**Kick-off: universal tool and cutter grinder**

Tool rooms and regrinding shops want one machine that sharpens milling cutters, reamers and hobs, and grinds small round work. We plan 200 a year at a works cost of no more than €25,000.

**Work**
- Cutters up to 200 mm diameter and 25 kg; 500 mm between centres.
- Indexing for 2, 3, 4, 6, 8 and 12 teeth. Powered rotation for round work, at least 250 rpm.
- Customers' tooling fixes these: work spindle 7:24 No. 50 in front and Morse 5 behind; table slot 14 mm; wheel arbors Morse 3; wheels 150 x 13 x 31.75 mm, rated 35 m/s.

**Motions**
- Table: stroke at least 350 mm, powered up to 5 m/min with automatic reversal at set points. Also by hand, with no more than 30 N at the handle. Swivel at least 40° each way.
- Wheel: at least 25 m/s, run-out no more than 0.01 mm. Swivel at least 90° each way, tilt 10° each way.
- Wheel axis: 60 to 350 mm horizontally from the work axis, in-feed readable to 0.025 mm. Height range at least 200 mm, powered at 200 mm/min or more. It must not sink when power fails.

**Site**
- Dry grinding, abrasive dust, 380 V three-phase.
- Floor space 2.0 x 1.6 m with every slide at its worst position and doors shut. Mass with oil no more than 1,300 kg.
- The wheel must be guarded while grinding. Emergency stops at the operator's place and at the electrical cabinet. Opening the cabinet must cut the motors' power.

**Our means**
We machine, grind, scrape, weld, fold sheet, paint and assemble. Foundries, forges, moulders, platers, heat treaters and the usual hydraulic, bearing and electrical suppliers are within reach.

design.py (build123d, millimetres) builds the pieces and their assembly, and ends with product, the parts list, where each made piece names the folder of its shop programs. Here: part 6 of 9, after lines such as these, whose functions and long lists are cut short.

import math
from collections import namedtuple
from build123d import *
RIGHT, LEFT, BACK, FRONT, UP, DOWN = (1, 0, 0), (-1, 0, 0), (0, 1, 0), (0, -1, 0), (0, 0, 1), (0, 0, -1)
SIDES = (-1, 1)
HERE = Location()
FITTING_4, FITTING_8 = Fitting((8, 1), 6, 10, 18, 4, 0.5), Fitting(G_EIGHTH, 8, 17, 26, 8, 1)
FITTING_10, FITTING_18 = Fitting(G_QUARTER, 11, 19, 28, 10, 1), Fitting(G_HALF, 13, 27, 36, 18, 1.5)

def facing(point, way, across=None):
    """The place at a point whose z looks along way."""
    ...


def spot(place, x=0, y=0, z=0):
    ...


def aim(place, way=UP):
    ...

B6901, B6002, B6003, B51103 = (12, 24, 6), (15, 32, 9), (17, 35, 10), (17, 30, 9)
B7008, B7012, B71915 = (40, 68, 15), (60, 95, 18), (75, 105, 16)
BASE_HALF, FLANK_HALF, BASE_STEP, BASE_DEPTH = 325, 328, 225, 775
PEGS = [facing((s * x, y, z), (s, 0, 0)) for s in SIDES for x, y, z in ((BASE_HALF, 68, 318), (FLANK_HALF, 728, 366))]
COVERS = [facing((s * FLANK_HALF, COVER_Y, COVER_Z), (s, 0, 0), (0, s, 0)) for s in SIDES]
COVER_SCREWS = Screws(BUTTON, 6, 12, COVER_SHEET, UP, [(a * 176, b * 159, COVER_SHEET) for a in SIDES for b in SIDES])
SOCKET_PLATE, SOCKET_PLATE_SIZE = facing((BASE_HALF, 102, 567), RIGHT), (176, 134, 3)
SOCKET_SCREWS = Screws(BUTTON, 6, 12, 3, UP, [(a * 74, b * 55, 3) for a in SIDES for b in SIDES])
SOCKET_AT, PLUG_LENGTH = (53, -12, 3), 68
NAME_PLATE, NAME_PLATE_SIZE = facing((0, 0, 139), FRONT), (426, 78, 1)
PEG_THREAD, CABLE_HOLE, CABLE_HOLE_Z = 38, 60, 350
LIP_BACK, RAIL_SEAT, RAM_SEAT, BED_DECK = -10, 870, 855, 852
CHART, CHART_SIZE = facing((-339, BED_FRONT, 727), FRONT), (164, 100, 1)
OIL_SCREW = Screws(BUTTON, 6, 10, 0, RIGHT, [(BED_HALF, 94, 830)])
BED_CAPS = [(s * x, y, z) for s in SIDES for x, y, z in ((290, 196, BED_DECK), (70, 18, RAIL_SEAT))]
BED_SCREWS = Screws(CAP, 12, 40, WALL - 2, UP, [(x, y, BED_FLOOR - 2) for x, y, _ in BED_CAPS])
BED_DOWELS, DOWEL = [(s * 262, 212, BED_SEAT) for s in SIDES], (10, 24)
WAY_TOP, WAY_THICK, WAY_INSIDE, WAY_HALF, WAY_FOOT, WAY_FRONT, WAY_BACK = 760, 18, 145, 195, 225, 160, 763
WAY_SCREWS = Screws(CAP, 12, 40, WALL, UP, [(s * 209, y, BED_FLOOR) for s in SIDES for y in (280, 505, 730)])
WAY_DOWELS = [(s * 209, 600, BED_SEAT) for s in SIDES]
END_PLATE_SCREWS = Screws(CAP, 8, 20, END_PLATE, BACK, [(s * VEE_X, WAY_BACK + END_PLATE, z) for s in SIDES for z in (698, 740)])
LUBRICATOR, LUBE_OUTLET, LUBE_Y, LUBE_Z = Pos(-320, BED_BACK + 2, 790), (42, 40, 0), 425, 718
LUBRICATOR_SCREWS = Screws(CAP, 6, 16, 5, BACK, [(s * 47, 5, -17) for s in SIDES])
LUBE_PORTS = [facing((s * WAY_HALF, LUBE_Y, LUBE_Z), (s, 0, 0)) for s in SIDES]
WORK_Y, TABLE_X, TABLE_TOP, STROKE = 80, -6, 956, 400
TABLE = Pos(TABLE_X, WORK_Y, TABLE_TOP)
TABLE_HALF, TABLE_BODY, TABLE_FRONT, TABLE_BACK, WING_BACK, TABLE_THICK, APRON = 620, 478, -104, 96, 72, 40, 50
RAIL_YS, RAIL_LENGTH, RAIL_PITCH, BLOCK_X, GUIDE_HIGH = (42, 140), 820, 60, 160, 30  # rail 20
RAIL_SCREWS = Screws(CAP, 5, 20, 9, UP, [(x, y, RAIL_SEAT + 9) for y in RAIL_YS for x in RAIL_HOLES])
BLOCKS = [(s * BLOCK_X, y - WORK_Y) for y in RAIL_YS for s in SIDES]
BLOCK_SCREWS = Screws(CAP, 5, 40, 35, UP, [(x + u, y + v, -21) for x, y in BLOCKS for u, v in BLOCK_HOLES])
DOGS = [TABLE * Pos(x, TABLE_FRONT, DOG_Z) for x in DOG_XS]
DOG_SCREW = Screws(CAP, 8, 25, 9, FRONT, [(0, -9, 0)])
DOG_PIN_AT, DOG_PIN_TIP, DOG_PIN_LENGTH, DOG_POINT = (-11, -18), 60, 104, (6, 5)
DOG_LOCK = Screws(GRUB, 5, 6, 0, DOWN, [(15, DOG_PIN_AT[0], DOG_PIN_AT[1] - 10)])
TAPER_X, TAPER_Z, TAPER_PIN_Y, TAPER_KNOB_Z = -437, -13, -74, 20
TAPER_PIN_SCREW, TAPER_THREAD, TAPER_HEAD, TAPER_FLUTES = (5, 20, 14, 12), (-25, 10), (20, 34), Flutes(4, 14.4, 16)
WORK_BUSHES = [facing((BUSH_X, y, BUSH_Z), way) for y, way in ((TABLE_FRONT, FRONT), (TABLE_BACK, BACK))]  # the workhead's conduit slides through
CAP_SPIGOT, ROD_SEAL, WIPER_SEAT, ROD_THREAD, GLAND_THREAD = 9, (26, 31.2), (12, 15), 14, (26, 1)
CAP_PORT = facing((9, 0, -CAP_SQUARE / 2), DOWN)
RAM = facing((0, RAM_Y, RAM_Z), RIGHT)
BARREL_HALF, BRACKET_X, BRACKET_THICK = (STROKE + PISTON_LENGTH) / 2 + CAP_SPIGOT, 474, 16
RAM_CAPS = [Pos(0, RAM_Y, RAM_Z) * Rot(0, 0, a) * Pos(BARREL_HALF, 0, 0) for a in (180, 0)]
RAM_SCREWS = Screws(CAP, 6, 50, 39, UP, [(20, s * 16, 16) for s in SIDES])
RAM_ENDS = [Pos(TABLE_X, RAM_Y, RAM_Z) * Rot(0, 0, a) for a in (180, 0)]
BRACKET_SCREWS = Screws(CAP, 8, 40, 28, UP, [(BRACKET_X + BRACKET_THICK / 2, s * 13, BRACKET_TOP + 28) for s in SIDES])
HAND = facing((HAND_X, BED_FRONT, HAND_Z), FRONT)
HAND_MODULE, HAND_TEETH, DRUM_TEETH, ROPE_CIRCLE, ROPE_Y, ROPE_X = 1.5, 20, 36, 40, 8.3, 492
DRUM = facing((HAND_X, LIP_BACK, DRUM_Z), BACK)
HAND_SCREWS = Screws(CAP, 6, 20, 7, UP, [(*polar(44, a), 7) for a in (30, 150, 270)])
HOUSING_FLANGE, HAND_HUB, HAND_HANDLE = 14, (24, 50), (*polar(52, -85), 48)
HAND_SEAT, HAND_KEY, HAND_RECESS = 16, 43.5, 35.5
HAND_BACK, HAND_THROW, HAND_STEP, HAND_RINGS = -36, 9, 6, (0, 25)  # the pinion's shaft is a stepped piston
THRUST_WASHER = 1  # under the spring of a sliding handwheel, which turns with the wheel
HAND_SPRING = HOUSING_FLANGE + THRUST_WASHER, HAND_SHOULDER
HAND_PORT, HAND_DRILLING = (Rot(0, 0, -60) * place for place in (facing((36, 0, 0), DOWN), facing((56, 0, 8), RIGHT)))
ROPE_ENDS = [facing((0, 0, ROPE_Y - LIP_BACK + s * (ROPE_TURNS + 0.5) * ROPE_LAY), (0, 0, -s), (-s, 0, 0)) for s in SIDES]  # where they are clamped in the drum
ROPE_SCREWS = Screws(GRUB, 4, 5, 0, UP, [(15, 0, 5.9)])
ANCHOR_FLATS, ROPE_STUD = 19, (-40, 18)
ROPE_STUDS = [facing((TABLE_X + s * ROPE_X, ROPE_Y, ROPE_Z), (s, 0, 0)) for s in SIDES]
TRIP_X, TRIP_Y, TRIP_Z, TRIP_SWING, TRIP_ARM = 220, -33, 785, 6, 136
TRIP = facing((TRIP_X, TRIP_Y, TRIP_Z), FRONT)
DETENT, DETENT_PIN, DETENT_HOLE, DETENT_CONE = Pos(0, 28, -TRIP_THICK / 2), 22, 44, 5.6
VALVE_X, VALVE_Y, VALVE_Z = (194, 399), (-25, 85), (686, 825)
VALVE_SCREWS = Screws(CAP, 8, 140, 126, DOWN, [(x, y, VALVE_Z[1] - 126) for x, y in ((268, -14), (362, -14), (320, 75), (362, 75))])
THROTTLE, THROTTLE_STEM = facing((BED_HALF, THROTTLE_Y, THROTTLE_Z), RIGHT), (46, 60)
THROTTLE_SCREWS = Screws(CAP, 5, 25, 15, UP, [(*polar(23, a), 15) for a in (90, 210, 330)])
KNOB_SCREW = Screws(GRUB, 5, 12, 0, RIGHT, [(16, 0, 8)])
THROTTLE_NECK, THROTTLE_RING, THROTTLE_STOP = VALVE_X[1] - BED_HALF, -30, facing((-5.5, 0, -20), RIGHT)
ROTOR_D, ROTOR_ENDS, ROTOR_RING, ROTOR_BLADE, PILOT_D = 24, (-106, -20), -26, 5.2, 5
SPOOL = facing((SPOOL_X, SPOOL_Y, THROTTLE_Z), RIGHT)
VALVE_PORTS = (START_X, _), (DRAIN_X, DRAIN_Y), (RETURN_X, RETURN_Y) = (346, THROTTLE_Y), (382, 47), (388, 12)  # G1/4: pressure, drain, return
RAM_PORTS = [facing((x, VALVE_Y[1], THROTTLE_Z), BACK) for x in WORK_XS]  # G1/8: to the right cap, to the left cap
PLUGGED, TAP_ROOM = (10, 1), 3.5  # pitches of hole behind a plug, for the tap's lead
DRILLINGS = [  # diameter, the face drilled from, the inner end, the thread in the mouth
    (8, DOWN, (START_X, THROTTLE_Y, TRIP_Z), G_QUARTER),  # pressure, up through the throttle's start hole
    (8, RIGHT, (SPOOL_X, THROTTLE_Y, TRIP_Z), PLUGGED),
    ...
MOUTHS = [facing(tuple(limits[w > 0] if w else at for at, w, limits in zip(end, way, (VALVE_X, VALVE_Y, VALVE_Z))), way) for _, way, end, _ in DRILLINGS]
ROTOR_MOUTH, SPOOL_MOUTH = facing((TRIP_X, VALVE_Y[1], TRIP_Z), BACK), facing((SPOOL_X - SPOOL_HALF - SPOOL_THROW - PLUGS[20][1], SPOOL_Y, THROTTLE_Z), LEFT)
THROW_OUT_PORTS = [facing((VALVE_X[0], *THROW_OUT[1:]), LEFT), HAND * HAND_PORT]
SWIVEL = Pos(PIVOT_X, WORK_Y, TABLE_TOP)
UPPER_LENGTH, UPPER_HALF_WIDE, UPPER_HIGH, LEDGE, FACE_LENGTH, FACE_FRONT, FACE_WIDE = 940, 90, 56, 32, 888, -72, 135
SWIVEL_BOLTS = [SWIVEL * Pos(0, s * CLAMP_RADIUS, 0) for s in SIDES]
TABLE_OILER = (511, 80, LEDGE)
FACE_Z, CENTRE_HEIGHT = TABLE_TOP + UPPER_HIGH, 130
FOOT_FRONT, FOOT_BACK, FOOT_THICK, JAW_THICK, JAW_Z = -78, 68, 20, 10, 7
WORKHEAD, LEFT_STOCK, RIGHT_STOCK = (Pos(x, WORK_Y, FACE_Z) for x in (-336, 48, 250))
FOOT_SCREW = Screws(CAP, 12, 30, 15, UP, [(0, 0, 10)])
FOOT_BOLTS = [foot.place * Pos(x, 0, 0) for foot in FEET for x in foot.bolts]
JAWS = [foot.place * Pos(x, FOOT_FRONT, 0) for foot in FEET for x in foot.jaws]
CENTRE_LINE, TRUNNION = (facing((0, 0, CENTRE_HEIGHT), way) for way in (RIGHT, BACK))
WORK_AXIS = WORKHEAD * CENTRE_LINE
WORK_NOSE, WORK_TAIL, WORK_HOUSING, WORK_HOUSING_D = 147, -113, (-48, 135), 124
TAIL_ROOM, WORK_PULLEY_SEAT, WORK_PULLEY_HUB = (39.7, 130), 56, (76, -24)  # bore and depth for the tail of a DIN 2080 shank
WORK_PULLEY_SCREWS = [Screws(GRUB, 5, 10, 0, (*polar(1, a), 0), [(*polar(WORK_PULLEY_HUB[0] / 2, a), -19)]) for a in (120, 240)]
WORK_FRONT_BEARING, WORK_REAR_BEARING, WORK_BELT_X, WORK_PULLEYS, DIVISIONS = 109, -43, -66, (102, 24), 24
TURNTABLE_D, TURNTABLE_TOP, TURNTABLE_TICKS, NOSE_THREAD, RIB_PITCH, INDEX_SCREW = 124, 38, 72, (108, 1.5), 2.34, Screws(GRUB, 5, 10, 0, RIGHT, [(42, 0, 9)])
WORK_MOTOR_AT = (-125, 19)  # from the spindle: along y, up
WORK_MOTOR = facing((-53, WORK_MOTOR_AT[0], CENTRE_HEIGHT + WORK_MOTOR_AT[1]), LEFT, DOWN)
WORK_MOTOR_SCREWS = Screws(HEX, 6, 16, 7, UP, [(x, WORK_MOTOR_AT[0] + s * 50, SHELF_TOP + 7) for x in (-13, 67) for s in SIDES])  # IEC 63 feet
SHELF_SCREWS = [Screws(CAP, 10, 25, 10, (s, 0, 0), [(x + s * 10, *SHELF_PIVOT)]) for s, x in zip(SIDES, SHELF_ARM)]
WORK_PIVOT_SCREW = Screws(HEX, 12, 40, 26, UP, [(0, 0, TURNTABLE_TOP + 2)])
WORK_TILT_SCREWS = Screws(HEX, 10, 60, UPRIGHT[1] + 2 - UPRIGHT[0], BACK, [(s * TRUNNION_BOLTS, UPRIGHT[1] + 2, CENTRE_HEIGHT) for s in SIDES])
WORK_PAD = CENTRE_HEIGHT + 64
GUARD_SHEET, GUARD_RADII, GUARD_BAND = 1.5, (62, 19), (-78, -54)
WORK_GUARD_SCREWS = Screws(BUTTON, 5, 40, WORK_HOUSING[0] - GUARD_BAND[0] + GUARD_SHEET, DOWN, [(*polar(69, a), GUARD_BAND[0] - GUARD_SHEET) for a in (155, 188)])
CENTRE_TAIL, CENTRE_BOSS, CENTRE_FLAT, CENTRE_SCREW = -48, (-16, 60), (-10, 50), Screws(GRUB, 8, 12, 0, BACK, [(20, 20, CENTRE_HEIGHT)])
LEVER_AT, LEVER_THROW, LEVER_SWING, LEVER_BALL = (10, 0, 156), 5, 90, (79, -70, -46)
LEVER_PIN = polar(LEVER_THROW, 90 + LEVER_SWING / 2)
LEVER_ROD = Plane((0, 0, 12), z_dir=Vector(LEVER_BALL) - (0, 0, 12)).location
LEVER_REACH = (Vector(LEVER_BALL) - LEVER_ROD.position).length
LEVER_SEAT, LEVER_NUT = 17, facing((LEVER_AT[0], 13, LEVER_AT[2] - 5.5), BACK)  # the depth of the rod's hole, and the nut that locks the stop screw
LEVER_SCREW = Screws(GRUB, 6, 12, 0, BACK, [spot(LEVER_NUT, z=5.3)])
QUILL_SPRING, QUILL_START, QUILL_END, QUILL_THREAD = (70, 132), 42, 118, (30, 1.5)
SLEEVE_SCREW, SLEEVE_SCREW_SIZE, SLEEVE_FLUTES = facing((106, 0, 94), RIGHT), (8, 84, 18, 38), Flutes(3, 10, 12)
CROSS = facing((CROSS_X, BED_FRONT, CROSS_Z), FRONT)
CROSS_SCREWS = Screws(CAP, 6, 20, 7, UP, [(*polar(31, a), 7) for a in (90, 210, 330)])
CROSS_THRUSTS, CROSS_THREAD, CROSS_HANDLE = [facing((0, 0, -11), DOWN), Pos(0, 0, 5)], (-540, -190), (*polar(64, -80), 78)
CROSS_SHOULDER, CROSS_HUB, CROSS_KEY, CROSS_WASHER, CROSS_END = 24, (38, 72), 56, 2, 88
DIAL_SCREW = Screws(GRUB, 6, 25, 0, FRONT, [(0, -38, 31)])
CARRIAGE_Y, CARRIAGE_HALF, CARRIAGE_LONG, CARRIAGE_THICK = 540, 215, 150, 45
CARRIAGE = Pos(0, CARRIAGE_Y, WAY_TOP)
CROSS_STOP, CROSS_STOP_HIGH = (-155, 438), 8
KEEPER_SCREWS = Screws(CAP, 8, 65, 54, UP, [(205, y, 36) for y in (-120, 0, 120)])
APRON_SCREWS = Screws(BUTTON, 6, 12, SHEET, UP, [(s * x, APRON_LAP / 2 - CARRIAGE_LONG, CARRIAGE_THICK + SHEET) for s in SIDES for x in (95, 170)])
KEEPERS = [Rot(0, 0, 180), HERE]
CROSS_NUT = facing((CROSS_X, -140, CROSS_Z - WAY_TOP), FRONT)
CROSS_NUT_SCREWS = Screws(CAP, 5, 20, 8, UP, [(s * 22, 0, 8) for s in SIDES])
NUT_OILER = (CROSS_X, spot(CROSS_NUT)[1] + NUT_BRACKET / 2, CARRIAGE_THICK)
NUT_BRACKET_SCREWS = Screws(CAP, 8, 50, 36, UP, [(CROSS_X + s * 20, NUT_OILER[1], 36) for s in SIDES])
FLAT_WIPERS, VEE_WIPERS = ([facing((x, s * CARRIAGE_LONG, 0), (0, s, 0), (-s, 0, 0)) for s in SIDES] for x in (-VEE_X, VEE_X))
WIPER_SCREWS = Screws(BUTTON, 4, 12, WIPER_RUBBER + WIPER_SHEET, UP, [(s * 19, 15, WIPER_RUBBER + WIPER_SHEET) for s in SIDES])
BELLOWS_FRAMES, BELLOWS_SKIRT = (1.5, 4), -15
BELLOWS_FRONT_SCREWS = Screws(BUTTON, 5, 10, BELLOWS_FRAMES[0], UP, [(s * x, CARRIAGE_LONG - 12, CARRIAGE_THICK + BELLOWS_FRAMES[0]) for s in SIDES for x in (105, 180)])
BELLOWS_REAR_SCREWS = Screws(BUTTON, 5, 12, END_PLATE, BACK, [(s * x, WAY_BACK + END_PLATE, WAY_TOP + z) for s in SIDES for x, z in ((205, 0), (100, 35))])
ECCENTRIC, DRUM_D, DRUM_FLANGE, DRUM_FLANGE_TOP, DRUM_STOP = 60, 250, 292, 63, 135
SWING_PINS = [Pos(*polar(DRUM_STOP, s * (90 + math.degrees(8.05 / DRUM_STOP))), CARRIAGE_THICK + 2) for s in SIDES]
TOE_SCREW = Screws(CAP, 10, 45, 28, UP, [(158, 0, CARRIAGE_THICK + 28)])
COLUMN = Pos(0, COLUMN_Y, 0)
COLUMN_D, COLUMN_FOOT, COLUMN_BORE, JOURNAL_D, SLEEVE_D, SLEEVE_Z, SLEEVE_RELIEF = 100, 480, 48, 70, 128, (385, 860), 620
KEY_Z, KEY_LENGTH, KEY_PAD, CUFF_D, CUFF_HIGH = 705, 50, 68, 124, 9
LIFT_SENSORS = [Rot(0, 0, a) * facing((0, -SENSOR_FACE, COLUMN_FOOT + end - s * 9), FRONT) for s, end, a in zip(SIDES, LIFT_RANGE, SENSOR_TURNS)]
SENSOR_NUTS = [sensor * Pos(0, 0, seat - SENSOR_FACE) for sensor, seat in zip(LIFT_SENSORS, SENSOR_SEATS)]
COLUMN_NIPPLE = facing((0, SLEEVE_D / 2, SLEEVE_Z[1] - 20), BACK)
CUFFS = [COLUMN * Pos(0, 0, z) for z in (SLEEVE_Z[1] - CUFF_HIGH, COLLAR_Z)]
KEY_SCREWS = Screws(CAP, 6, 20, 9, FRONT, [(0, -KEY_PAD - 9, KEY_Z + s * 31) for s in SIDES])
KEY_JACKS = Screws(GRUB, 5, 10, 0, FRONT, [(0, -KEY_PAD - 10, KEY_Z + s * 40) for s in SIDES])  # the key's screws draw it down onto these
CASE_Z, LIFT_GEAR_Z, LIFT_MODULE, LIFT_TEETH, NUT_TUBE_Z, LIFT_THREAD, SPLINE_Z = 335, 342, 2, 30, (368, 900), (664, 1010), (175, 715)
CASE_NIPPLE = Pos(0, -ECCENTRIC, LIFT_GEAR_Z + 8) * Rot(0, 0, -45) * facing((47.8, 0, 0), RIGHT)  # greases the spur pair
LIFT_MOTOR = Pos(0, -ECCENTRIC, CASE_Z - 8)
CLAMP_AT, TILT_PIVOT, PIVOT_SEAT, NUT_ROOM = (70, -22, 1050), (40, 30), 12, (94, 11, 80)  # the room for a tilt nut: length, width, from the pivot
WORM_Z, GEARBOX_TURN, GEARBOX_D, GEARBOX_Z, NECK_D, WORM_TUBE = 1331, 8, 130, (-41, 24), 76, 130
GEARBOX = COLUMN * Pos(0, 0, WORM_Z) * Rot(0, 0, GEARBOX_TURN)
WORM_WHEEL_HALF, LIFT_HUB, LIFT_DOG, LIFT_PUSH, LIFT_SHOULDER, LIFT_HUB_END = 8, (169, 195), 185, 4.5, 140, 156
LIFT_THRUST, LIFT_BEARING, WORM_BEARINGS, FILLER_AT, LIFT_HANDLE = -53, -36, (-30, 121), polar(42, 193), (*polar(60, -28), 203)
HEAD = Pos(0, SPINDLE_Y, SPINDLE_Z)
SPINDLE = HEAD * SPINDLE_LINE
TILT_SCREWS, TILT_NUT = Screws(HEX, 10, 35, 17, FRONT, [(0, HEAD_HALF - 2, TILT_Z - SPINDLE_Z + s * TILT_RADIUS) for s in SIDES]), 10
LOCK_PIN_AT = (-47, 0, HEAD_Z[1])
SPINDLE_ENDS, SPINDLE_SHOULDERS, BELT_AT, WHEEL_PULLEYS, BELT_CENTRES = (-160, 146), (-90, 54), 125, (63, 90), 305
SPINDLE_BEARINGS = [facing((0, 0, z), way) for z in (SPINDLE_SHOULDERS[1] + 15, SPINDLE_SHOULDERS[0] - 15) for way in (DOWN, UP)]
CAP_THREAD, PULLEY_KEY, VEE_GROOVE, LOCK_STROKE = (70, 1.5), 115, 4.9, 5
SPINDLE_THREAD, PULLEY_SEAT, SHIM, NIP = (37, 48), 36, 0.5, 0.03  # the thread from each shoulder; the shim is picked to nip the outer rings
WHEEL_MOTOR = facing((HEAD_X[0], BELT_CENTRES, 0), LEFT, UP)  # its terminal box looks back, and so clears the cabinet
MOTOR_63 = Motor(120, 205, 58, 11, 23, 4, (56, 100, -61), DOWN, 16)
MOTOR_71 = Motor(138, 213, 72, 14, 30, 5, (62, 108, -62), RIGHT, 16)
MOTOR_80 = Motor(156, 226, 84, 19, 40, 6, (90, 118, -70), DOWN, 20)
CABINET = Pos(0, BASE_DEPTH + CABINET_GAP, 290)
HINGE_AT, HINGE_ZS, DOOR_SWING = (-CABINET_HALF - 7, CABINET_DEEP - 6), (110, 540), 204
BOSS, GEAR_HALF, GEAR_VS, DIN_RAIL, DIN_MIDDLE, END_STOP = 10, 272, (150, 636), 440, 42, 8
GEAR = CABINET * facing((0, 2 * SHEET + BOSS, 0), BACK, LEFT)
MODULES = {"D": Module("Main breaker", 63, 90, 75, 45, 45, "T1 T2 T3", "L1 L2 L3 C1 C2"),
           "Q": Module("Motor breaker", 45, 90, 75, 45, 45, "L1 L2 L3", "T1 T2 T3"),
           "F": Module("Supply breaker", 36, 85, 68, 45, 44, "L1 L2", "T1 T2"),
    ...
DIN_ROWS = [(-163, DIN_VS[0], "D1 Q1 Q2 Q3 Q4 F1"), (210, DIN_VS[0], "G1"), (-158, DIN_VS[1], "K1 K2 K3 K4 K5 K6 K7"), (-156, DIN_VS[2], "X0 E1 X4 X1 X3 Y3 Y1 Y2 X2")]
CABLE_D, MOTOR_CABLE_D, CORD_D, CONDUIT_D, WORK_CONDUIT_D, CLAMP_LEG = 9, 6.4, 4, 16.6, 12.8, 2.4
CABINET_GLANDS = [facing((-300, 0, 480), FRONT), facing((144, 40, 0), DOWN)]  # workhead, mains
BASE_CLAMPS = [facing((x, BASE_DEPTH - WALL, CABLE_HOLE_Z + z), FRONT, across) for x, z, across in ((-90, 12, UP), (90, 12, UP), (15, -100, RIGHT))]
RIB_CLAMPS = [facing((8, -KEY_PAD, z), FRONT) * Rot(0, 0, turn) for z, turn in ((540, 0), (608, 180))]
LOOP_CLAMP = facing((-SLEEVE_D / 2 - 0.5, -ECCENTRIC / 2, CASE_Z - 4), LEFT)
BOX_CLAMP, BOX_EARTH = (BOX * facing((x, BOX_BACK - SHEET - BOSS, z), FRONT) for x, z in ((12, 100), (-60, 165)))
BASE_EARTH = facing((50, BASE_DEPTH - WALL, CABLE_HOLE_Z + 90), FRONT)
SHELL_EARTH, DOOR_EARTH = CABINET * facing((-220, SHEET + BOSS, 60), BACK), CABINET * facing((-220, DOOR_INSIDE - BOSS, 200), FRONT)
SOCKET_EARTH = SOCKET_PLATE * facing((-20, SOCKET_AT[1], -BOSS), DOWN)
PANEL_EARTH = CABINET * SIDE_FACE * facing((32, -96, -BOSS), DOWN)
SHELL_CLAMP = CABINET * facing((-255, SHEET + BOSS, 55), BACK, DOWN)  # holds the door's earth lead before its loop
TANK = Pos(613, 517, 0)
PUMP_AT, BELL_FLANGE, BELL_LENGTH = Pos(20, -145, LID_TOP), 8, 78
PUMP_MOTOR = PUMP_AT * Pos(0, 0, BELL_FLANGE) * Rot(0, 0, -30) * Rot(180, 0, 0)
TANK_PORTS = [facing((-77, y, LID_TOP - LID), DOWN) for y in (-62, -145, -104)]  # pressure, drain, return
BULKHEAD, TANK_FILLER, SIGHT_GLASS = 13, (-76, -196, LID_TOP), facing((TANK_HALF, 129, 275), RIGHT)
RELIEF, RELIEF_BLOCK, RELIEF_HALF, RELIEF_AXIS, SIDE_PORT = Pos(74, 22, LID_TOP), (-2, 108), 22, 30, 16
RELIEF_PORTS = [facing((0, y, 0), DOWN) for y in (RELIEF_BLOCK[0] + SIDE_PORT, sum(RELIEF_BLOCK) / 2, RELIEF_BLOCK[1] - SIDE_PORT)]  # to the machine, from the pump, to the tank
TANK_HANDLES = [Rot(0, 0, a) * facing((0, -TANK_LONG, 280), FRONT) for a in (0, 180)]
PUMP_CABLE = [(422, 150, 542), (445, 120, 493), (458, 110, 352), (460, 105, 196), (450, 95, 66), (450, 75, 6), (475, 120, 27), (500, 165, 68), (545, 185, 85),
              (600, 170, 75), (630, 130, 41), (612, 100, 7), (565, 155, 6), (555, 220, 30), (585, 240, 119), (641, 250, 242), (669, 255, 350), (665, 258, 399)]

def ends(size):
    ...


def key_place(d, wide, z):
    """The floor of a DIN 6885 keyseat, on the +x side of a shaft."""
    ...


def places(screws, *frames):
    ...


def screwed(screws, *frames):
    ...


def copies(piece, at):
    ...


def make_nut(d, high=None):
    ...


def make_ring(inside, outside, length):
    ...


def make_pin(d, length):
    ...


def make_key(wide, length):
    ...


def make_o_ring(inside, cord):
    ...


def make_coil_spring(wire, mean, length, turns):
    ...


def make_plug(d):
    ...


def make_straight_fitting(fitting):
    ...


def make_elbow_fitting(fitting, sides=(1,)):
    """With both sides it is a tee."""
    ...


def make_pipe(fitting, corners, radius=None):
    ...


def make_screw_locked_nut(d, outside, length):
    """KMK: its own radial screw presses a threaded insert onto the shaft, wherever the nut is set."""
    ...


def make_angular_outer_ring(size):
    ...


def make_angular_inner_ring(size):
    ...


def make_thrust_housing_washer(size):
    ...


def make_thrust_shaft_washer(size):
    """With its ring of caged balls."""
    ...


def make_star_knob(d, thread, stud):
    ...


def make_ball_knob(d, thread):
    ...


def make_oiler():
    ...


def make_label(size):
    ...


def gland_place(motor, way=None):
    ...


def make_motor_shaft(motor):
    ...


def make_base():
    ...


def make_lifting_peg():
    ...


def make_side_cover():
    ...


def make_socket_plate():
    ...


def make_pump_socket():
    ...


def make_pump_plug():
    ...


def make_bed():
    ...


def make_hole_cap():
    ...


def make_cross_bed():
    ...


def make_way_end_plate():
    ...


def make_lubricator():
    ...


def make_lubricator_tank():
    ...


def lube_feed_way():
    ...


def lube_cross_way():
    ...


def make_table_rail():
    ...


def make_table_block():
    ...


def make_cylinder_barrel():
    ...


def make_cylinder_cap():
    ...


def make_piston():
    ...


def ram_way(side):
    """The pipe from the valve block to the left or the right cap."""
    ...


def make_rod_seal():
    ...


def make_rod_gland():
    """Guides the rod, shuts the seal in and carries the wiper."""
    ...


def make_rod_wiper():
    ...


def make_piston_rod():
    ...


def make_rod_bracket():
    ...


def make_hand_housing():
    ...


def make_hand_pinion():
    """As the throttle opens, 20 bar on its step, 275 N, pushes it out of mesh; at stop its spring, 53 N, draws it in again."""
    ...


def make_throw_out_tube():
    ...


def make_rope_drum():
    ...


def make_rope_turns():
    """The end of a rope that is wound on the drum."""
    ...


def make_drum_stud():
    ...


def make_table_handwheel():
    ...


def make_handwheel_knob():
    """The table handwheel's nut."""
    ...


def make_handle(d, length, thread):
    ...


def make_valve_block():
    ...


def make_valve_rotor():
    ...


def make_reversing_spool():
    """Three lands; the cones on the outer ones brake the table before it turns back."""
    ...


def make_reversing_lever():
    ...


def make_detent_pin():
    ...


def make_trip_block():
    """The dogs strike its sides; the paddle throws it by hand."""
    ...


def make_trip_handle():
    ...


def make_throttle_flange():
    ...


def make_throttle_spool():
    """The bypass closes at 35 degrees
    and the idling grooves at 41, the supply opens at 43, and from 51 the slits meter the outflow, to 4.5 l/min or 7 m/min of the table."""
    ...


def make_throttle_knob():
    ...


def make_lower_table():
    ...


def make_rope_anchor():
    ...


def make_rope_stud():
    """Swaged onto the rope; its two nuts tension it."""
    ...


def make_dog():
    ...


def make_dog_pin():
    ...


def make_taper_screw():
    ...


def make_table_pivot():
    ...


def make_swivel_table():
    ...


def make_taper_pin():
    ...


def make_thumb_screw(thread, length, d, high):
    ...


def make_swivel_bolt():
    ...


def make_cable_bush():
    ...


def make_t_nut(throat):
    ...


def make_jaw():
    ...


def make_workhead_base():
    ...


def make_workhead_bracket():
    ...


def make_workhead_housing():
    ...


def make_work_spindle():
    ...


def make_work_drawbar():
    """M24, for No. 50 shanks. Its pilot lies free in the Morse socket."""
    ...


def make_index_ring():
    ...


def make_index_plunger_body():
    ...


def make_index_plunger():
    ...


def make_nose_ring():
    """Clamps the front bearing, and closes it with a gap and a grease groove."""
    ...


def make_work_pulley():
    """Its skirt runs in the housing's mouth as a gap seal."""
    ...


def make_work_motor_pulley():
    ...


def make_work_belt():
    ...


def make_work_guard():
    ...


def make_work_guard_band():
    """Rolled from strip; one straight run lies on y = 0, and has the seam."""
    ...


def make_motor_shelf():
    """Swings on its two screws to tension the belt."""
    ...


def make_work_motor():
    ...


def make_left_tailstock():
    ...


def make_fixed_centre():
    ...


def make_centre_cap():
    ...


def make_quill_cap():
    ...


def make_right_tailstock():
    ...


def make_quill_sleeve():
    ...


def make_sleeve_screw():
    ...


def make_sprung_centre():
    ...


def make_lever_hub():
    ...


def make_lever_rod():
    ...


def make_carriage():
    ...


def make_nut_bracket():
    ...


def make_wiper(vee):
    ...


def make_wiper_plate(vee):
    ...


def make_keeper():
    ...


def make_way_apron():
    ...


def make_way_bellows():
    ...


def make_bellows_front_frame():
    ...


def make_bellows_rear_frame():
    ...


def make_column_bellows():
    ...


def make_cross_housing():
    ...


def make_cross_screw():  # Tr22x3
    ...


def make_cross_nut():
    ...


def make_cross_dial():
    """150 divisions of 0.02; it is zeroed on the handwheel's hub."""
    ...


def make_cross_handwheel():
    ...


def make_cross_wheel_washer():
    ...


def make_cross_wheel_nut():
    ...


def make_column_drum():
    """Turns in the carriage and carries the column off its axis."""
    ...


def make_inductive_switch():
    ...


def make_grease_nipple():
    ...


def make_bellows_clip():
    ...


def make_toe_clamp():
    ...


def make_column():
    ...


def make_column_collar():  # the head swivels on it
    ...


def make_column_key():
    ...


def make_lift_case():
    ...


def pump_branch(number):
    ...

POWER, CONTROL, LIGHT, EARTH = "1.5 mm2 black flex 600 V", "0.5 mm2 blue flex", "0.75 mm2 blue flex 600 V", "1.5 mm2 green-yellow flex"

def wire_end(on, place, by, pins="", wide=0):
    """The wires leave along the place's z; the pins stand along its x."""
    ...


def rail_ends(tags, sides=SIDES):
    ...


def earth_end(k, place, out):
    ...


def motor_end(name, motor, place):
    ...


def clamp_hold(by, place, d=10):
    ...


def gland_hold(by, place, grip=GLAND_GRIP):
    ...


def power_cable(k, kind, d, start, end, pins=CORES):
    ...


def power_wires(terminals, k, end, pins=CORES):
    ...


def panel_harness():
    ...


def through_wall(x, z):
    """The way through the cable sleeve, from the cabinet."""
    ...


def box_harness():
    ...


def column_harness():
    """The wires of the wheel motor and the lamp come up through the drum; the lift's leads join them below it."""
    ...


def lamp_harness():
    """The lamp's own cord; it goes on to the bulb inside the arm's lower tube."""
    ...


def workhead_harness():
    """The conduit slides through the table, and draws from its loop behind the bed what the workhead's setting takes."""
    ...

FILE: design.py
def harnesses():
    pump, plug, mains = TANK * PUMP_MOTOR, SOCKET_PLATE * Pos(*SOCKET_AT), CABINET * CABINET_GLANDS[1]
    earths = {**rail_ends("E1", [-1]), "base": earth_end(1, BASE_EARTH, DOWN), "shell": earth_end(2, SHELL_EARTH, RIGHT), "panel": earth_end(6, PANEL_EARTH, DOWN)}
    socket = {**rail_ends("X4", [-1]), "socket": wire_end("Pump socket-1", plug * facing((0, 0, -16), DOWN), "solder", "1 2 3 4", 16), "plate": earth_end(5, SOCKET_EARTH, BACK)}
    return [
        panel_harness(), box_harness(), column_harness(), lamp_harness(), workhead_harness(),
        {"name": "Mains", "after": "Riser lid-1", "ends": {**rail_ends("X0", [-1]), "supply": {"by": "open", "at": spot(mains, z=200), "out": UP}},
         "holds": {"gland": gland_hold("Gland-2", mains)}, "runs": [["X0b", 200, "gland", 190, "supply"]], "cables": [power_cable(0, "4x1.5 rubber cable", CABLE_D, "supply", "X0b", range(1, 5))]},
        {"name": "Earth", "after": "Riser lid-1", "ends": {**earths, "door": earth_end(3, DOOR_EARTH, LEFT)}, "holds": {"wall": clamp_hold("Lead clamp-1", SHELL_CLAMP, 3)},
         "runs": [["E1b", 390, "shell"], ["E1b", 300, *through_wall(8, 20), "base"], ["E1b", 400, (170, 880, 425), (300, 904, 500), "panel"],
                  ["E1b", 430, (60, 850, 390), "wall", 370, (-300, 830, 345), (-270, 885, 325), (-285, 915, 400), (-285, 930, 475), "door"]],
         "wires": [["PE", f"E1b.{pin}", f"{end}.1", EARTH] for pin, end in enumerate(("door", "base", "shell", "panel"), 9)]},
        {"name": "Socket", "after": "Riser lid-1", "ends": socket, "holds": {"wall": clamp_hold("Cable clamp-2", BASE_CLAMPS[1])},
         "wires": [*power_wires(socket, 4, "socket", range(1, 5)), ["PE", "socket.4", "plate.1", EARTH]],
         "runs": [{"via": ["X4b", 270, *through_wall(18, 5), "wall", 780, (180, 705, CABLE_HOLE_Z), (245, 620, CABLE_HOLE_Z + 20), (235, BASE_STEP, 520), "socket"], "cover": "sleeve"},
                  ["socket", 100, "plate"]]},
        {"name": "Pump", "after": "Tank screw-6", "holds": {"gland": gland_hold("Gland-1", pump * gland_place(MOTOR_71))},
         "ends": {"plug": {**wire_end("Pump socket-1", plug * Pos(0, 0, PLUG_LENGTH), "M23 4"), "drawn": "Pump plug-1"}, "motor": motor_end("Pump", MOTOR_71, pump)},
         "runs": [["plug", 1570, *PUMP_CABLE, "gland", 57, "motor"]], "cables": [power_cable(4, "4x1.5 rubber cable", CABLE_D, "plug", "motor", range(1, 5))]},
    ]


# ---------------------------------------------------------------- The machine

def named(text):
    """Copies by name: "Pin" is Pin-1, "Pin-2" itself, "Pin*3" the first three, "Pin*4..6" those."""
    found = []
    for item in text.split(", "):
        name, _, span = item.partition("*")
        first, _, last = span.rpartition("..")
        found += [item] if item[-1].isdigit() and not span else [f"{name}-{k}" for k in range(int(first or 1), int(last or 1) + 1)]
    return found


def thread(male, d, pitch, zs, *frames):
    return [{"male": male, "d": d, "pitch": pitch, "from": spot(frame, z=zs[0]), "to": spot(frame, z=zs[1])} for frame in frames or [HERE]]


def outer(*sizes):
    return thread(True, *sizes)


def inner(*sizes):
    return thread(False, *sizes)


def made(material, finish, names):
    return {name: {"folder": name.lower().replace(" ", "_"), "material": material, "finish": finish} for name in names.split(", ")}


def bought(name, material, finish, grams, **more):
    return {"bought": name, "material": material, "finish": finish, "grams": grams, **more}


def joined(how, *pairs):
    """Each copy of the first to its fellow of the second, or to the only one."""
    return [[a, b, how] for these, those in pairs for a, b in zip(named(these), named(those) * len(named(these)))]


def joint(name, kind, on, moves, place, axis=None, span=None, held=None, **more):
    more.update({"range": list(ends(span))} if span else {})
    more.update({"holds_by": held if held in ("hand", "load") else named(held)} if held else {})
    return {"name": name, "type": kind, "on": on, "moves": moves, "at": spot(place), "axis": axis or aim(place), **more}


def put(names, way=None, travel=60, **more):
    return {"put": [names] if names[0] == "@" else named(names), **({"from": way, "travel": travel} if way else {}), **more}


def group(name, *order):
    return {"group": name, "steps": list(order)}


if __name__ == "__main__":
    lever, quill_line = RIGHT_STOCK * Pos(*LEVER_AT), RIGHT_STOCK * CENTRE_LINE
    work_motor, wheel_motor, pump_motor, lift_motor = WORKHEAD * WORK_MOTOR, HEAD * WHEEL_MOTOR, TANK * PUMP_MOTOR, COLUMN * LIFT_MOTOR
    work_bearings = WORK_AXIS * Pos(0, 0, WORK_FRONT_BEARING), WORK_AXIS * facing((0, 0, WORK_REAR_BEARING + B7012[2]), DOWN)
    thrusts = [CROSS * place for place in CROSS_THRUSTS] + [GEARBOX * facing((0, 0, LIFT_THRUST + B51103[2]), DOWN)]
    spindle_bearings = [SPINDLE * place for place in SPINDLE_BEARINGS]
    dog_pins = [dog * facing((-s * DOG_PIN_TIP, *DOG_PIN_AT), (s, 0, 0)) for s, dog in zip(SIDES, DOGS)]
    keepers = [CARRIAGE * place for place in KEEPERS]
    hinges = [CABINET * Pos(*HINGE_AT, z) for z in HINGE_ZS]
    handles = [TANK * place for place in TANK_HANDLES]
    motors = {"Work": (MOTOR_63, work_motor), "Wheel": (MOTOR_80, wheel_motor), "Pump": (MOTOR_71, pump_motor)}
    pump_gland, inlets = pump_motor * gland_place(MOTOR_71), [CABINET * place for place in CABINET_GLANDS]
    small_clamps, large_clamps = [*BASE_CLAMPS[:2], COLUMN * RIB_CLAMPS[0], BOX_CLAMP, COLUMN * RIB_CLAMPS[1]], [BASE_CLAMPS[2], COLUMN * LOOP_CLAMP]
    end_stops = [GEAR * Pos(at, v) for u, v, tags in DIN_ROWS for at in (u - END_STOP / 2, u + sum(MODULES[tag[0]].wide for tag in tags.split()) + END_STOP / 2)]
    bulkheads = [TANK * mouth for mouth in TANK_PORTS]
    hose_ends = [facing((*at, VALVE_Z[0]), DOWN) for at in VALVE_PORTS] + [place * facing((0, 0, -BULKHEAD), DOWN) for place in bulkheads]
    relief_ports, suction = [TANK * RELIEF * mouth for mouth in RELIEF_PORTS], TANK * pump_branch(0) * Pos(0, 0, FITTING_18.length / 2)
    flat_wipers, vee_wipers = ([CARRIAGE * place for place in wipers] for wipers in (FLAT_WIPERS, VEE_WIPERS))
    detent, lock = TRIP * DETENT, HEAD * Pos(*LOCK_PIN_AT)
    band_turn = math.atan2(*WORK_MOTOR_AT[::-1]) + math.asin((GUARD_RADII[0] - GUARD_RADII[1]) / math.hypot(*WORK_MOTOR_AT))
    band = WORK_AXIS * Rot(0, 0, math.degrees(band_turn)) * Pos(0, -GUARD_RADII[0] - GUARD_SHEET, 0)
    plug, trip, pump = SOCKET_PLATE * Pos(*SOCKET_AT), TRIP * Pos(0, TRIP_ARM, 0), pump_motor * Pos(0, 0, BELL_LENGTH)
    piston, throttle_knob = RAM * Pos(0, 0, TABLE_X), THROTTLE * Pos(0, 0, THROTTLE_STEM[0])
    work_pulley, spindle_pulley, head_clamp = WORK_AXIS * Pos(0, 0, WORK_BELT_X), SPINDLE * Pos(0, 0, BELT_AT), COLUMN * facing(CLAMP_AT, FRONT)
    taper_screw, coupling = TABLE * facing((TAPER_X, TABLE_FRONT, TAPER_Z), FRONT), pump_motor * Pos(0, 0, MOTOR_71.end)

    assembly = Compound(children=[
        HERE * make_base(),  # Base-1
        *copies(make_lifting_peg(), PEGS),  # Lifting peg
        *copies(make_side_cover(), COVERS),  # Side cover
        *screwed(COVER_SCREWS, *COVERS),  # Cover screw
        SOCKET_PLATE * make_socket_plate(),  # Socket plate-1
        *screwed(SOCKET_SCREWS, SOCKET_PLATE),  # Cover screw
        plug * make_pump_socket(),  # Pump socket-1
        plug * make_pump_plug(),  # Pump plug-1
        NAME_PLATE * make_label(NAME_PLATE_SIZE),  # Name plate-1
        HERE * make_bed(),  # Bed-1
        *screwed(BED_SCREWS),  # Bed screw
        *copies(make_pin(*DOWEL), [Pos(x, y, z + 10 - DOWEL[1]) for x, y, z in BED_DOWELS + WAY_DOWELS]),  # Bed dowel
        *screwed(OIL_SCREW),  # Oil hole screw
        *copies(make_hole_cap(), [Pos(*at) for at in BED_CAPS]),  # Hole cap
        HERE * make_cross_bed(),  # Cross bed-1
        *screwed(WAY_SCREWS),  # Bed screw
        Pos(*CROSS_STOP, WAY_TOP + CROSS_STOP_HIGH - DOWEL[1]) * make_pin(*DOWEL),  # Cross stop pin-1
        HERE * make_way_end_plate(),  # Way end plate-1
        *screwed(END_PLATE_SCREWS),  # End plate screw
        LUBRICATOR * make_lubricator(),  # Lubricator-1
        LUBRICATOR * make_lubricator_tank(),  # Lubricator tank-1
        *screwed(LUBRICATOR_SCREWS, LUBRICATOR),  # Lubricator screw
        LUBE_PORTS[0] * make_elbow_fitting(FITTING_4, SIDES),  # Way oil tee-1
        LUBE_PORTS[1] * make_elbow_fitting(FITTING_4),  # Way oil elbow-1
        HERE * make_pipe(FITTING_4, lube_feed_way()),  # Way oil feed pipe-1
        HERE * make_pipe(FITTING_4, lube_cross_way()),  # Way oil cross pipe-1
        CHART * make_label(CHART_SIZE),  # Chart plate-1
        *copies(make_table_rail(), [Pos(0, y, RAIL_SEAT) for y in RAIL_YS]),  # Table rail
        *screwed(RAIL_SCREWS),  # Rail screw
        *copies(make_table_block(), [TABLE * Pos(x, y, RAIL_SEAT - TABLE_TOP) * Rot(0, 0, 180 * (x < 0)) for x, y in BLOCKS]),  # Table block
        *screwed(BLOCK_SCREWS, TABLE),  # Block screw
        RAM * make_cylinder_barrel(),  # Cylinder barrel-1
        *copies(make_cylinder_cap(), RAM_CAPS),  # Cylinder cap
        *screwed(RAM_SCREWS, *RAM_CAPS),  # Cylinder screw
        *copies(make_o_ring(28, 2), [cap * facing((-CAP_SPIGOT / 2, 0, 0), RIGHT) for cap in RAM_CAPS]),  # Cap seal
        piston * make_piston(),  # Piston-1
        piston * make_o_ring(27, 3),  # Piston seal-1
        *copies(make_piston_rod(), [end * facing((0, 0, 0), RIGHT) for end in RAM_ENDS]),  # Piston rod
        *copies(make_rod_seal(), [cap * facing((ROD_SEAL[1] - 5, 0, 0), RIGHT) for cap in RAM_CAPS]),  # Rod seal
        *copies(make_rod_gland(), [cap * facing((ROD_SEAL[1], 0, 0), RIGHT) for cap in RAM_CAPS]),  # Rod gland
        *copies(make_rod_wiper(), [cap * facing((ROD_SEAL[1] + WIPER_SEAT[0], 0, 0), RIGHT) for cap in RAM_CAPS]),  # Rod wiper
        *copies(make_rod_bracket(), [end * Pos(BRACKET_X, 0, 0) for end in RAM_ENDS]),  # Rod bracket
        *screwed(BRACKET_SCREWS, *RAM_ENDS),  # Rod bracket screw
        *copies(make_nut(12), [end * facing((BRACKET_X + BRACKET_THICK, 0, 0), RIGHT) for end in RAM_ENDS]),  # Rod nut
        *copies(make_straight_fitting(FITTING_8), [cap * CAP_PORT for cap in RAM_CAPS] + RAM_PORTS[::-1]),  # Cylinder pipe fitting
        HERE * make_pipe(FITTING_8, ram_way(-1)),  # Left cylinder pipe-1
        HERE * make_pipe(FITTING_8, ram_way(1)),  # Right cylinder pipe-1
        HAND * make_hand_housing(),  # Hand housing-1
        *screwed(HAND_SCREWS, HAND),  # Housing screw
        HAND * HAND_DRILLING * Pos(0, 0, -0.5) * make_plug(8),  # Housing plug-1
        *copies(make_straight_fitting(FITTING_4), THROW_OUT_PORTS),  # Throw-out fitting
        HERE * make_throw_out_tube(),  # Throw-out tube-1
        HAND * make_hand_pinion(),  # Hand pinion-1
        HAND * Pos(0, 0, HAND_RINGS[0]) * make_o_ring(20, 2),  # Large O-ring-1
        HAND * Pos(0, 0, HAND_RINGS[1]) * make_o_ring(16, 2),  # Small O-ring-1
        HAND * Pos(0, 0, HAND_SPRING[0]) * make_coil_spring(2.2, 31, HAND_SPRING[1] - HAND_SPRING[0], 3),  # Pinion spring-1
        HAND * Pos(0, 0, HOUSING_FLANGE) * make_ring(27.1, 35, THRUST_WASHER),  # Pinion washer-1
        HAND * make_table_handwheel(),  # Table handwheel-1
        HAND * key_place(HAND_SEAT, 5, HAND_KEY) * make_key(5, 10),  # Handwheel key-1
        HAND * Pos(0, 0, HAND_HUB[1]) * make_handwheel_knob(),  # Handwheel knob-1
        HAND * Pos(*HAND_HANDLE) * make_handle(16, 45, 6),  # Table handle-1
        DRUM * make_drum_stud(),  # Drum stud-1
        DRUM * make_rope_drum(),  # Rope drum-1
        *copies(make_rope_turns(), [DRUM * end for end in ROPE_ENDS]),  # Table rope
        *screwed(ROPE_SCREWS, *[DRUM * end for end in ROPE_ENDS]),  # Locking screw
        *copies(make_rope_anchor(), [TABLE * Pos(s * ROPE_X, ROPE_Y - WORK_Y, -TABLE_THICK) for s in SIDES]),  # Rope anchor
        *copies(make_rope_stud(), ROPE_STUDS),  # Rope stud
        *copies(make_nut(5), [stud * facing((0, 0, s * ANCHOR_FLATS / 2), (0, 0, s)) for stud in ROPE_STUDS for s in SIDES]),  # Rope nut
        HERE * make_valve_block(),  # Valve block-1
        *screwed(VALVE_SCREWS),  # Valve screw
        *copies(make_plug(PLUGGED[0]), [mouth for (*_, size), mouth in zip(DRILLINGS, MOUTHS) if size == PLUGGED]),  # Drilling plug
        ROTOR_MOUTH * make_plug(26),  # Valve plug-1
        SPOOL_MOUTH * make_plug(20),  # Spool plug-1
        SPOOL * make_reversing_spool(),  # Reversing spool-1
        TRIP * make_valve_rotor(),  # Valve rotor-1
        TRIP * Pos(0, 0, ROTOR_RING) * make_o_ring(20, 2),  # Large O-ring-2
        TRIP * make_reversing_lever(),  # Reversing lever-1
        TRIP * facing((-12, 0, 0), RIGHT) * make_pin(3, 24),  # Lever pin-1
        detent * make_detent_pin(),  # Detent pin-1
        detent * Pos(0, 0, -DETENT_HOLE) * make_coil_spring(1, 6, DETENT_HOLE - DETENT_PIN, 11),  # Detent spring-1
        trip * make_trip_block(),  # Trip block-1
        trip * make_trip_handle(),  # Trip handle-1
        THROTTLE * make_throttle_flange(),  # Throttle flange-1
        *screwed(THROTTLE_SCREWS, THROTTLE),  # Throttle screw
        THROTTLE * make_throttle_spool(),  # Throttle spool-1
        THROTTLE * Pos(0, 0, THROTTLE_RING) * make_o_ring(16, 2),  # Small O-ring-2
        THROTTLE * THROTTLE_STOP * make_pin(3, 16),  # Throttle stop pin-1
        throttle_knob * make_throttle_knob(),  # Throttle knob-1
        *screwed(KNOB_SCREW, throttle_knob),  # Throttle knob screw
        TABLE * make_lower_table(),  # Lower table-1
        *copies(make_dog(), DOGS),  # Dog
        *screwed(DOG_SCREW, *DOGS),  # Dog screw
        *copies(make_t_nut(10), [dog * facing((0, 0, 0), FRONT) for dog in DOGS]),  # Dog nut
        *copies(make_dog_pin(), dog_pins),  # Dog pin
        *screwed(DOG_LOCK, *DOGS),  # Dog pin screw
        taper_screw * make_taper_screw(),  # Taper screw-1
        taper_screw * make_nut(10, 5),  # Taper screw nut-1
        TABLE * Pos(TAPER_X, TAPER_PIN_Y, 0) * make_taper_pin(),  # Taper pin-1
        TABLE * facing((TAPER_X, -UPPER_HALF_WIDE, TAPER_KNOB_Z), FRONT) * make_thumb_screw(*TAPER_PIN_SCREW),  # Taper pin screw-1
        *copies(make_cable_bush(), [TABLE * place for place in WORK_BUSHES]),  # Cable bush
        SWIVEL * make_table_pivot(),  # Table pivot-1
        SWIVEL * make_swivel_table(),  # Swivel table-1
        *copies(make_swivel_bolt(), SWIVEL_BOLTS),  # Swivel bolt
        *copies(make_nut(10), [bolt * Pos(0, 0, LEDGE) for bolt in SWIVEL_BOLTS]),  # Swivel nut
        *copies(make_oiler(), [SWIVEL * Pos(*TABLE_OILER), GEARBOX * Pos(0, 0, GEARBOX_Z[1]), CARRIAGE * Pos(*NUT_OILER)]),  # Oiler
        *copies(make_t_nut(14), FOOT_BOLTS),  # Table nut
        *screwed(FOOT_SCREW, *FOOT_BOLTS),  # Foot screw
        *copies(make_jaw(), JAWS),  # Jaw
        *copies(make_star_knob(42, 8, 30), [jaw * facing((0, -JAW_THICK, JAW_Z), FRONT) for jaw in JAWS]),  # Star knob
        WORKHEAD * make_workhead_base(),  # Workhead base-1
        WORKHEAD * make_workhead_bracket(),  # Workhead bracket-1

        WORKHEAD * Pos(0, 0, TURNTABLE_TOP - 1) * make_ring(13, 29, 3),  # Pivot spring washer-1
        *screwed(WORK_PIVOT_SCREW, WORKHEAD),  # Workhead pivot screw
        WORKHEAD * make_workhead_housing(),  # Workhead housing-1
        *copies(make_ring(10.5, 20, 2), [seat * Pos(0, 0, -2) for seat in [*places(WORK_TILT_SCREWS, WORKHEAD), *places(TILT_SCREWS, HEAD)]]),  # Tilt washer
        *screwed(WORK_TILT_SCREWS, WORKHEAD),  # Workhead tilt screw
        WORK_AXIS * make_work_spindle(),  # Work spindle-1
        work_bearings[0] * make_angular_outer_ring(B71915),  # Nose bearing outer-1
        work_bearings[0] * make_angular_inner_ring(B71915),  # Nose bearing inner-1
        work_bearings[1] * make_angular_outer_ring(B7012),  # Tail bearing outer-1
        work_bearings[1] * make_angular_inner_ring(B7012),  # Tail bearing inner-1
        WORK_AXIS * facing((0, 0, WORK_REAR_BEARING), DOWN) * make_screw_locked_nut(60, 80, 14),  # Large lock nut-1
        WORK_AXIS * make_work_drawbar(),  # Work drawbar-1
        WORK_AXIS * make_index_ring(),  # Index ring-1
        *screwed(INDEX_SCREW, WORK_AXIS),  # Set screw
        WORKHEAD * Pos(0, 0, WORK_PAD) * make_index_plunger_body(),  # Index plunger body-1
        WORKHEAD * Pos(0, 0, WORK_PAD) * make_index_plunger(),  # Index plunger-1
        WORK_AXIS * make_nose_ring(),  # Nose ring-1
        work_pulley * make_work_pulley(),  # Work pulley-1
        *[screw for screws in WORK_PULLEY_SCREWS for screw in screwed(screws, work_pulley)],  # Set screw
        WORK_AXIS * key_place(WORK_PULLEY_SEAT, 5, WORK_BELT_X - 0.5) * make_key(5, 12),  # Work pulley key-1
        work_pulley * make_work_belt(),  # Work belt-1
        WORK_AXIS * make_work_guard(),  # Work guard-1
        band * make_work_guard_band(),  # Work guard band-1
        *copies(make_ring(5.3, 10, WORK_HOUSING[0] - GUARD_BAND[0]), [WORK_AXIS * Pos(x, y, GUARD_BAND[0]) for x, y, _ in WORK_GUARD_SCREWS.seats]),  # Work guard spacer
        *screwed(WORK_GUARD_SCREWS, WORK_AXIS),  # Work guard screw
        WORKHEAD * make_motor_shelf(),  # Motor shelf-1
        *[screw for screws in SHELF_SCREWS for screw in screwed(screws, WORKHEAD)],  # Shelf screw
        work_motor * make_work_motor(),  # Work motor-1
        *screwed(WORK_MOTOR_SCREWS, WORKHEAD),  # Work motor screw
        work_motor * make_motor_shaft(MOTOR_63),  # Work motor shaft-1
        work_motor * make_work_motor_pulley(),  # Work motor pulley-1
        LEFT_STOCK * make_left_tailstock(),  # Left tailstock-1
        LEFT_STOCK * CENTRE_LINE * make_fixed_centre(),  # Fixed centre-1
        LEFT_STOCK * facing((CENTRE_TAIL, 0, CENTRE_HEIGHT), LEFT) * make_centre_cap(),  # Centre cap-1
        *screwed(CENTRE_SCREW, LEFT_STOCK),  # Centre screw
        RIGHT_STOCK * make_right_tailstock(),  # Right tailstock-1
        RIGHT_STOCK * make_quill_sleeve(),  # Quill sleeve-1
        RIGHT_STOCK * SLEEVE_SCREW * make_sleeve_screw(),  # Sleeve screw-1
        quill_line * make_sprung_centre(),  # Sprung centre-1
        quill_line * Pos(0, 0, QUILL_SPRING[0]) * make_coil_spring(2, 16, QUILL_SPRING[1] - QUILL_SPRING[0], 11),  # Quill spring-1
        quill_line * Pos(0, 0, QUILL_END) * make_quill_cap(),  # Quill cap-1
        lever * make_lever_hub(),  # Lever hub-1
        lever * Pos(*LEVER_PIN, -22) * make_pin(4, 12),  # Quill pin-1
        *screwed(LEVER_SCREW, RIGHT_STOCK),  # Lever screw
        RIGHT_STOCK * LEVER_NUT * make_nut(LEVER_SCREW.d),  # Lever lock nut-1
        lever * LEVER_ROD * make_lever_rod(),  # Lever rod-1
        lever * LEVER_ROD * Pos(0, 0, LEVER_REACH) * make_ball_knob(25, 6),  # Lever ball-1
        CARRIAGE * make_carriage(),  # Carriage-1
        *copies(make_keeper(), keepers),  # Keeper
        *screwed(KEEPER_SCREWS, *keepers),  # Keeper screw
        *copies(make_wiper(False), flat_wipers),  # Flat wiper
        *copies(make_wiper(True), vee_wipers),  # Vee wiper
        *copies(make_wiper_plate(False), flat_wipers),  # Flat wiper plate
        *copies(make_wiper_plate(True), vee_wipers),  # Vee wiper plate
        *screwed(WIPER_SCREWS, *flat_wipers, *vee_wipers),  # Wiper screw
        CARRIAGE * make_way_apron(),  # Way apron-1
        *screwed(APRON_SCREWS, CARRIAGE),  # Cover screw
        CARRIAGE * Pos(0, CARRIAGE_LONG + BELLOWS_FRAMES[0], 0) * make_way_bellows(),  # Way bellows-1
        CARRIAGE * make_bellows_front_frame(),  # Bellows front frame-1
        *screwed(BELLOWS_FRONT_SCREWS, CARRIAGE),  # Bellows front screw
        Pos(0, WAY_BACK, WAY_TOP) * make_bellows_rear_frame(),  # Bellows rear frame-1
        *screwed(BELLOWS_REAR_SCREWS),  # Bellows rear screw
        CARRIAGE * CROSS_NUT * make_nut_bracket(),  # Nut bracket-1
        *screwed(NUT_BRACKET_SCREWS, CARRIAGE),  # Nut bracket screw
        CARRIAGE * CROSS_NUT * make_cross_nut(),  # Cross nut-1
        *screwed(CROSS_NUT_SCREWS, CARRIAGE * CROSS_NUT),  # Cross nut screw
        CROSS * make_cross_housing(),  # Cross housing-1
        *screwed(CROSS_SCREWS, CROSS),  # Housing screw
        CROSS * make_cross_screw(),  # Cross screw-1
        *copies(make_thrust_housing_washer(B51103), thrusts),  # Thrust bearing seat
        *copies(make_thrust_shaft_washer(B51103), thrusts),  # Thrust bearing runner
        CROSS * Pos(0, 0, HOUSING_FLANGE) * make_screw_locked_nut(17, 28, 9),  # Cross lock nut-1
        CROSS * make_cross_dial(),  # Cross dial-1
        *screwed(DIAL_SCREW, CROSS),  # Cross dial screw
        *copies(make_key(5, 20), [CROSS * key_place(14, 5, CROSS_KEY), GEARBOX * key_place(17, 5, -WORM_WHEEL_HALF), SPINDLE * key_place(PULLEY_SEAT, 5, PULLEY_KEY)]),  # Screw key
        CROSS * make_cross_handwheel(),  # Cross handwheel-1
        CROSS * Pos(0, 0, CROSS_HUB[1]) * make_cross_wheel_washer(),  # Cross wheel washer-1
        CROSS * Pos(0, 0, CROSS_HUB[1] + CROSS_WASHER) * make_cross_wheel_nut(),  # Cross wheel nut-1
        CROSS * Pos(*CROSS_HANDLE) * make_handle(22, 62, 8),  # Cross handle-1
        CARRIAGE * make_column_drum(),  # Column drum-1
        CARRIAGE * Pos(0, -DRUM_STOP, CARRIAGE_THICK - 14) * make_pin(8, 20),  # Drum stop pin-1
        *copies(make_pin(8, 16), [CARRIAGE * place for place in SWING_PINS]),  # Swing pin
        *copies(make_toe_clamp(), keepers),  # Toe clamp
        *screwed(TOE_SCREW, *keepers),  # Toe screw
        COLUMN * make_column(),  # Column-1
        COLUMN * Pos(0, 0, KEY_Z) * make_column_key(),  # Column key-1
        *screwed(KEY_SCREWS, COLUMN),  # Housing screw
        *screwed(KEY_JACKS, COLUMN),  # Set screw
        COLUMN * make_column_collar(),  # Column collar-1
        COLUMN * Pos(0, 0, SLEEVE_Z[1]) * make_column_bellows(),  # Column bellows-1
        *copies(make_ring(CUFF_D - 0.6, CUFF_D + 6, CUFF_HIGH), CUFFS),  # Bellows cuff
        *copies(make_bellows_clip(), [cuff * Pos(0, 0, 0.5) for cuff in CUFFS]),  # Bellows clip
        *copies(make_grease_nipple(), [COLUMN * COLUMN_NIPPLE, COLUMN * CASE_NIPPLE]),  # Grease nipple
        *copies(make_inductive_switch(), [COLUMN * sensor for sensor in LIFT_SENSORS]),  # Lift limit switch
        *copies(make_nut(12, 4), [COLUMN * seat for seat in SENSOR_NUTS]),  # Switch nut
        COLUMN * Pos(0, 0, CASE_Z) * make_lift_case(),  # Lift case-1
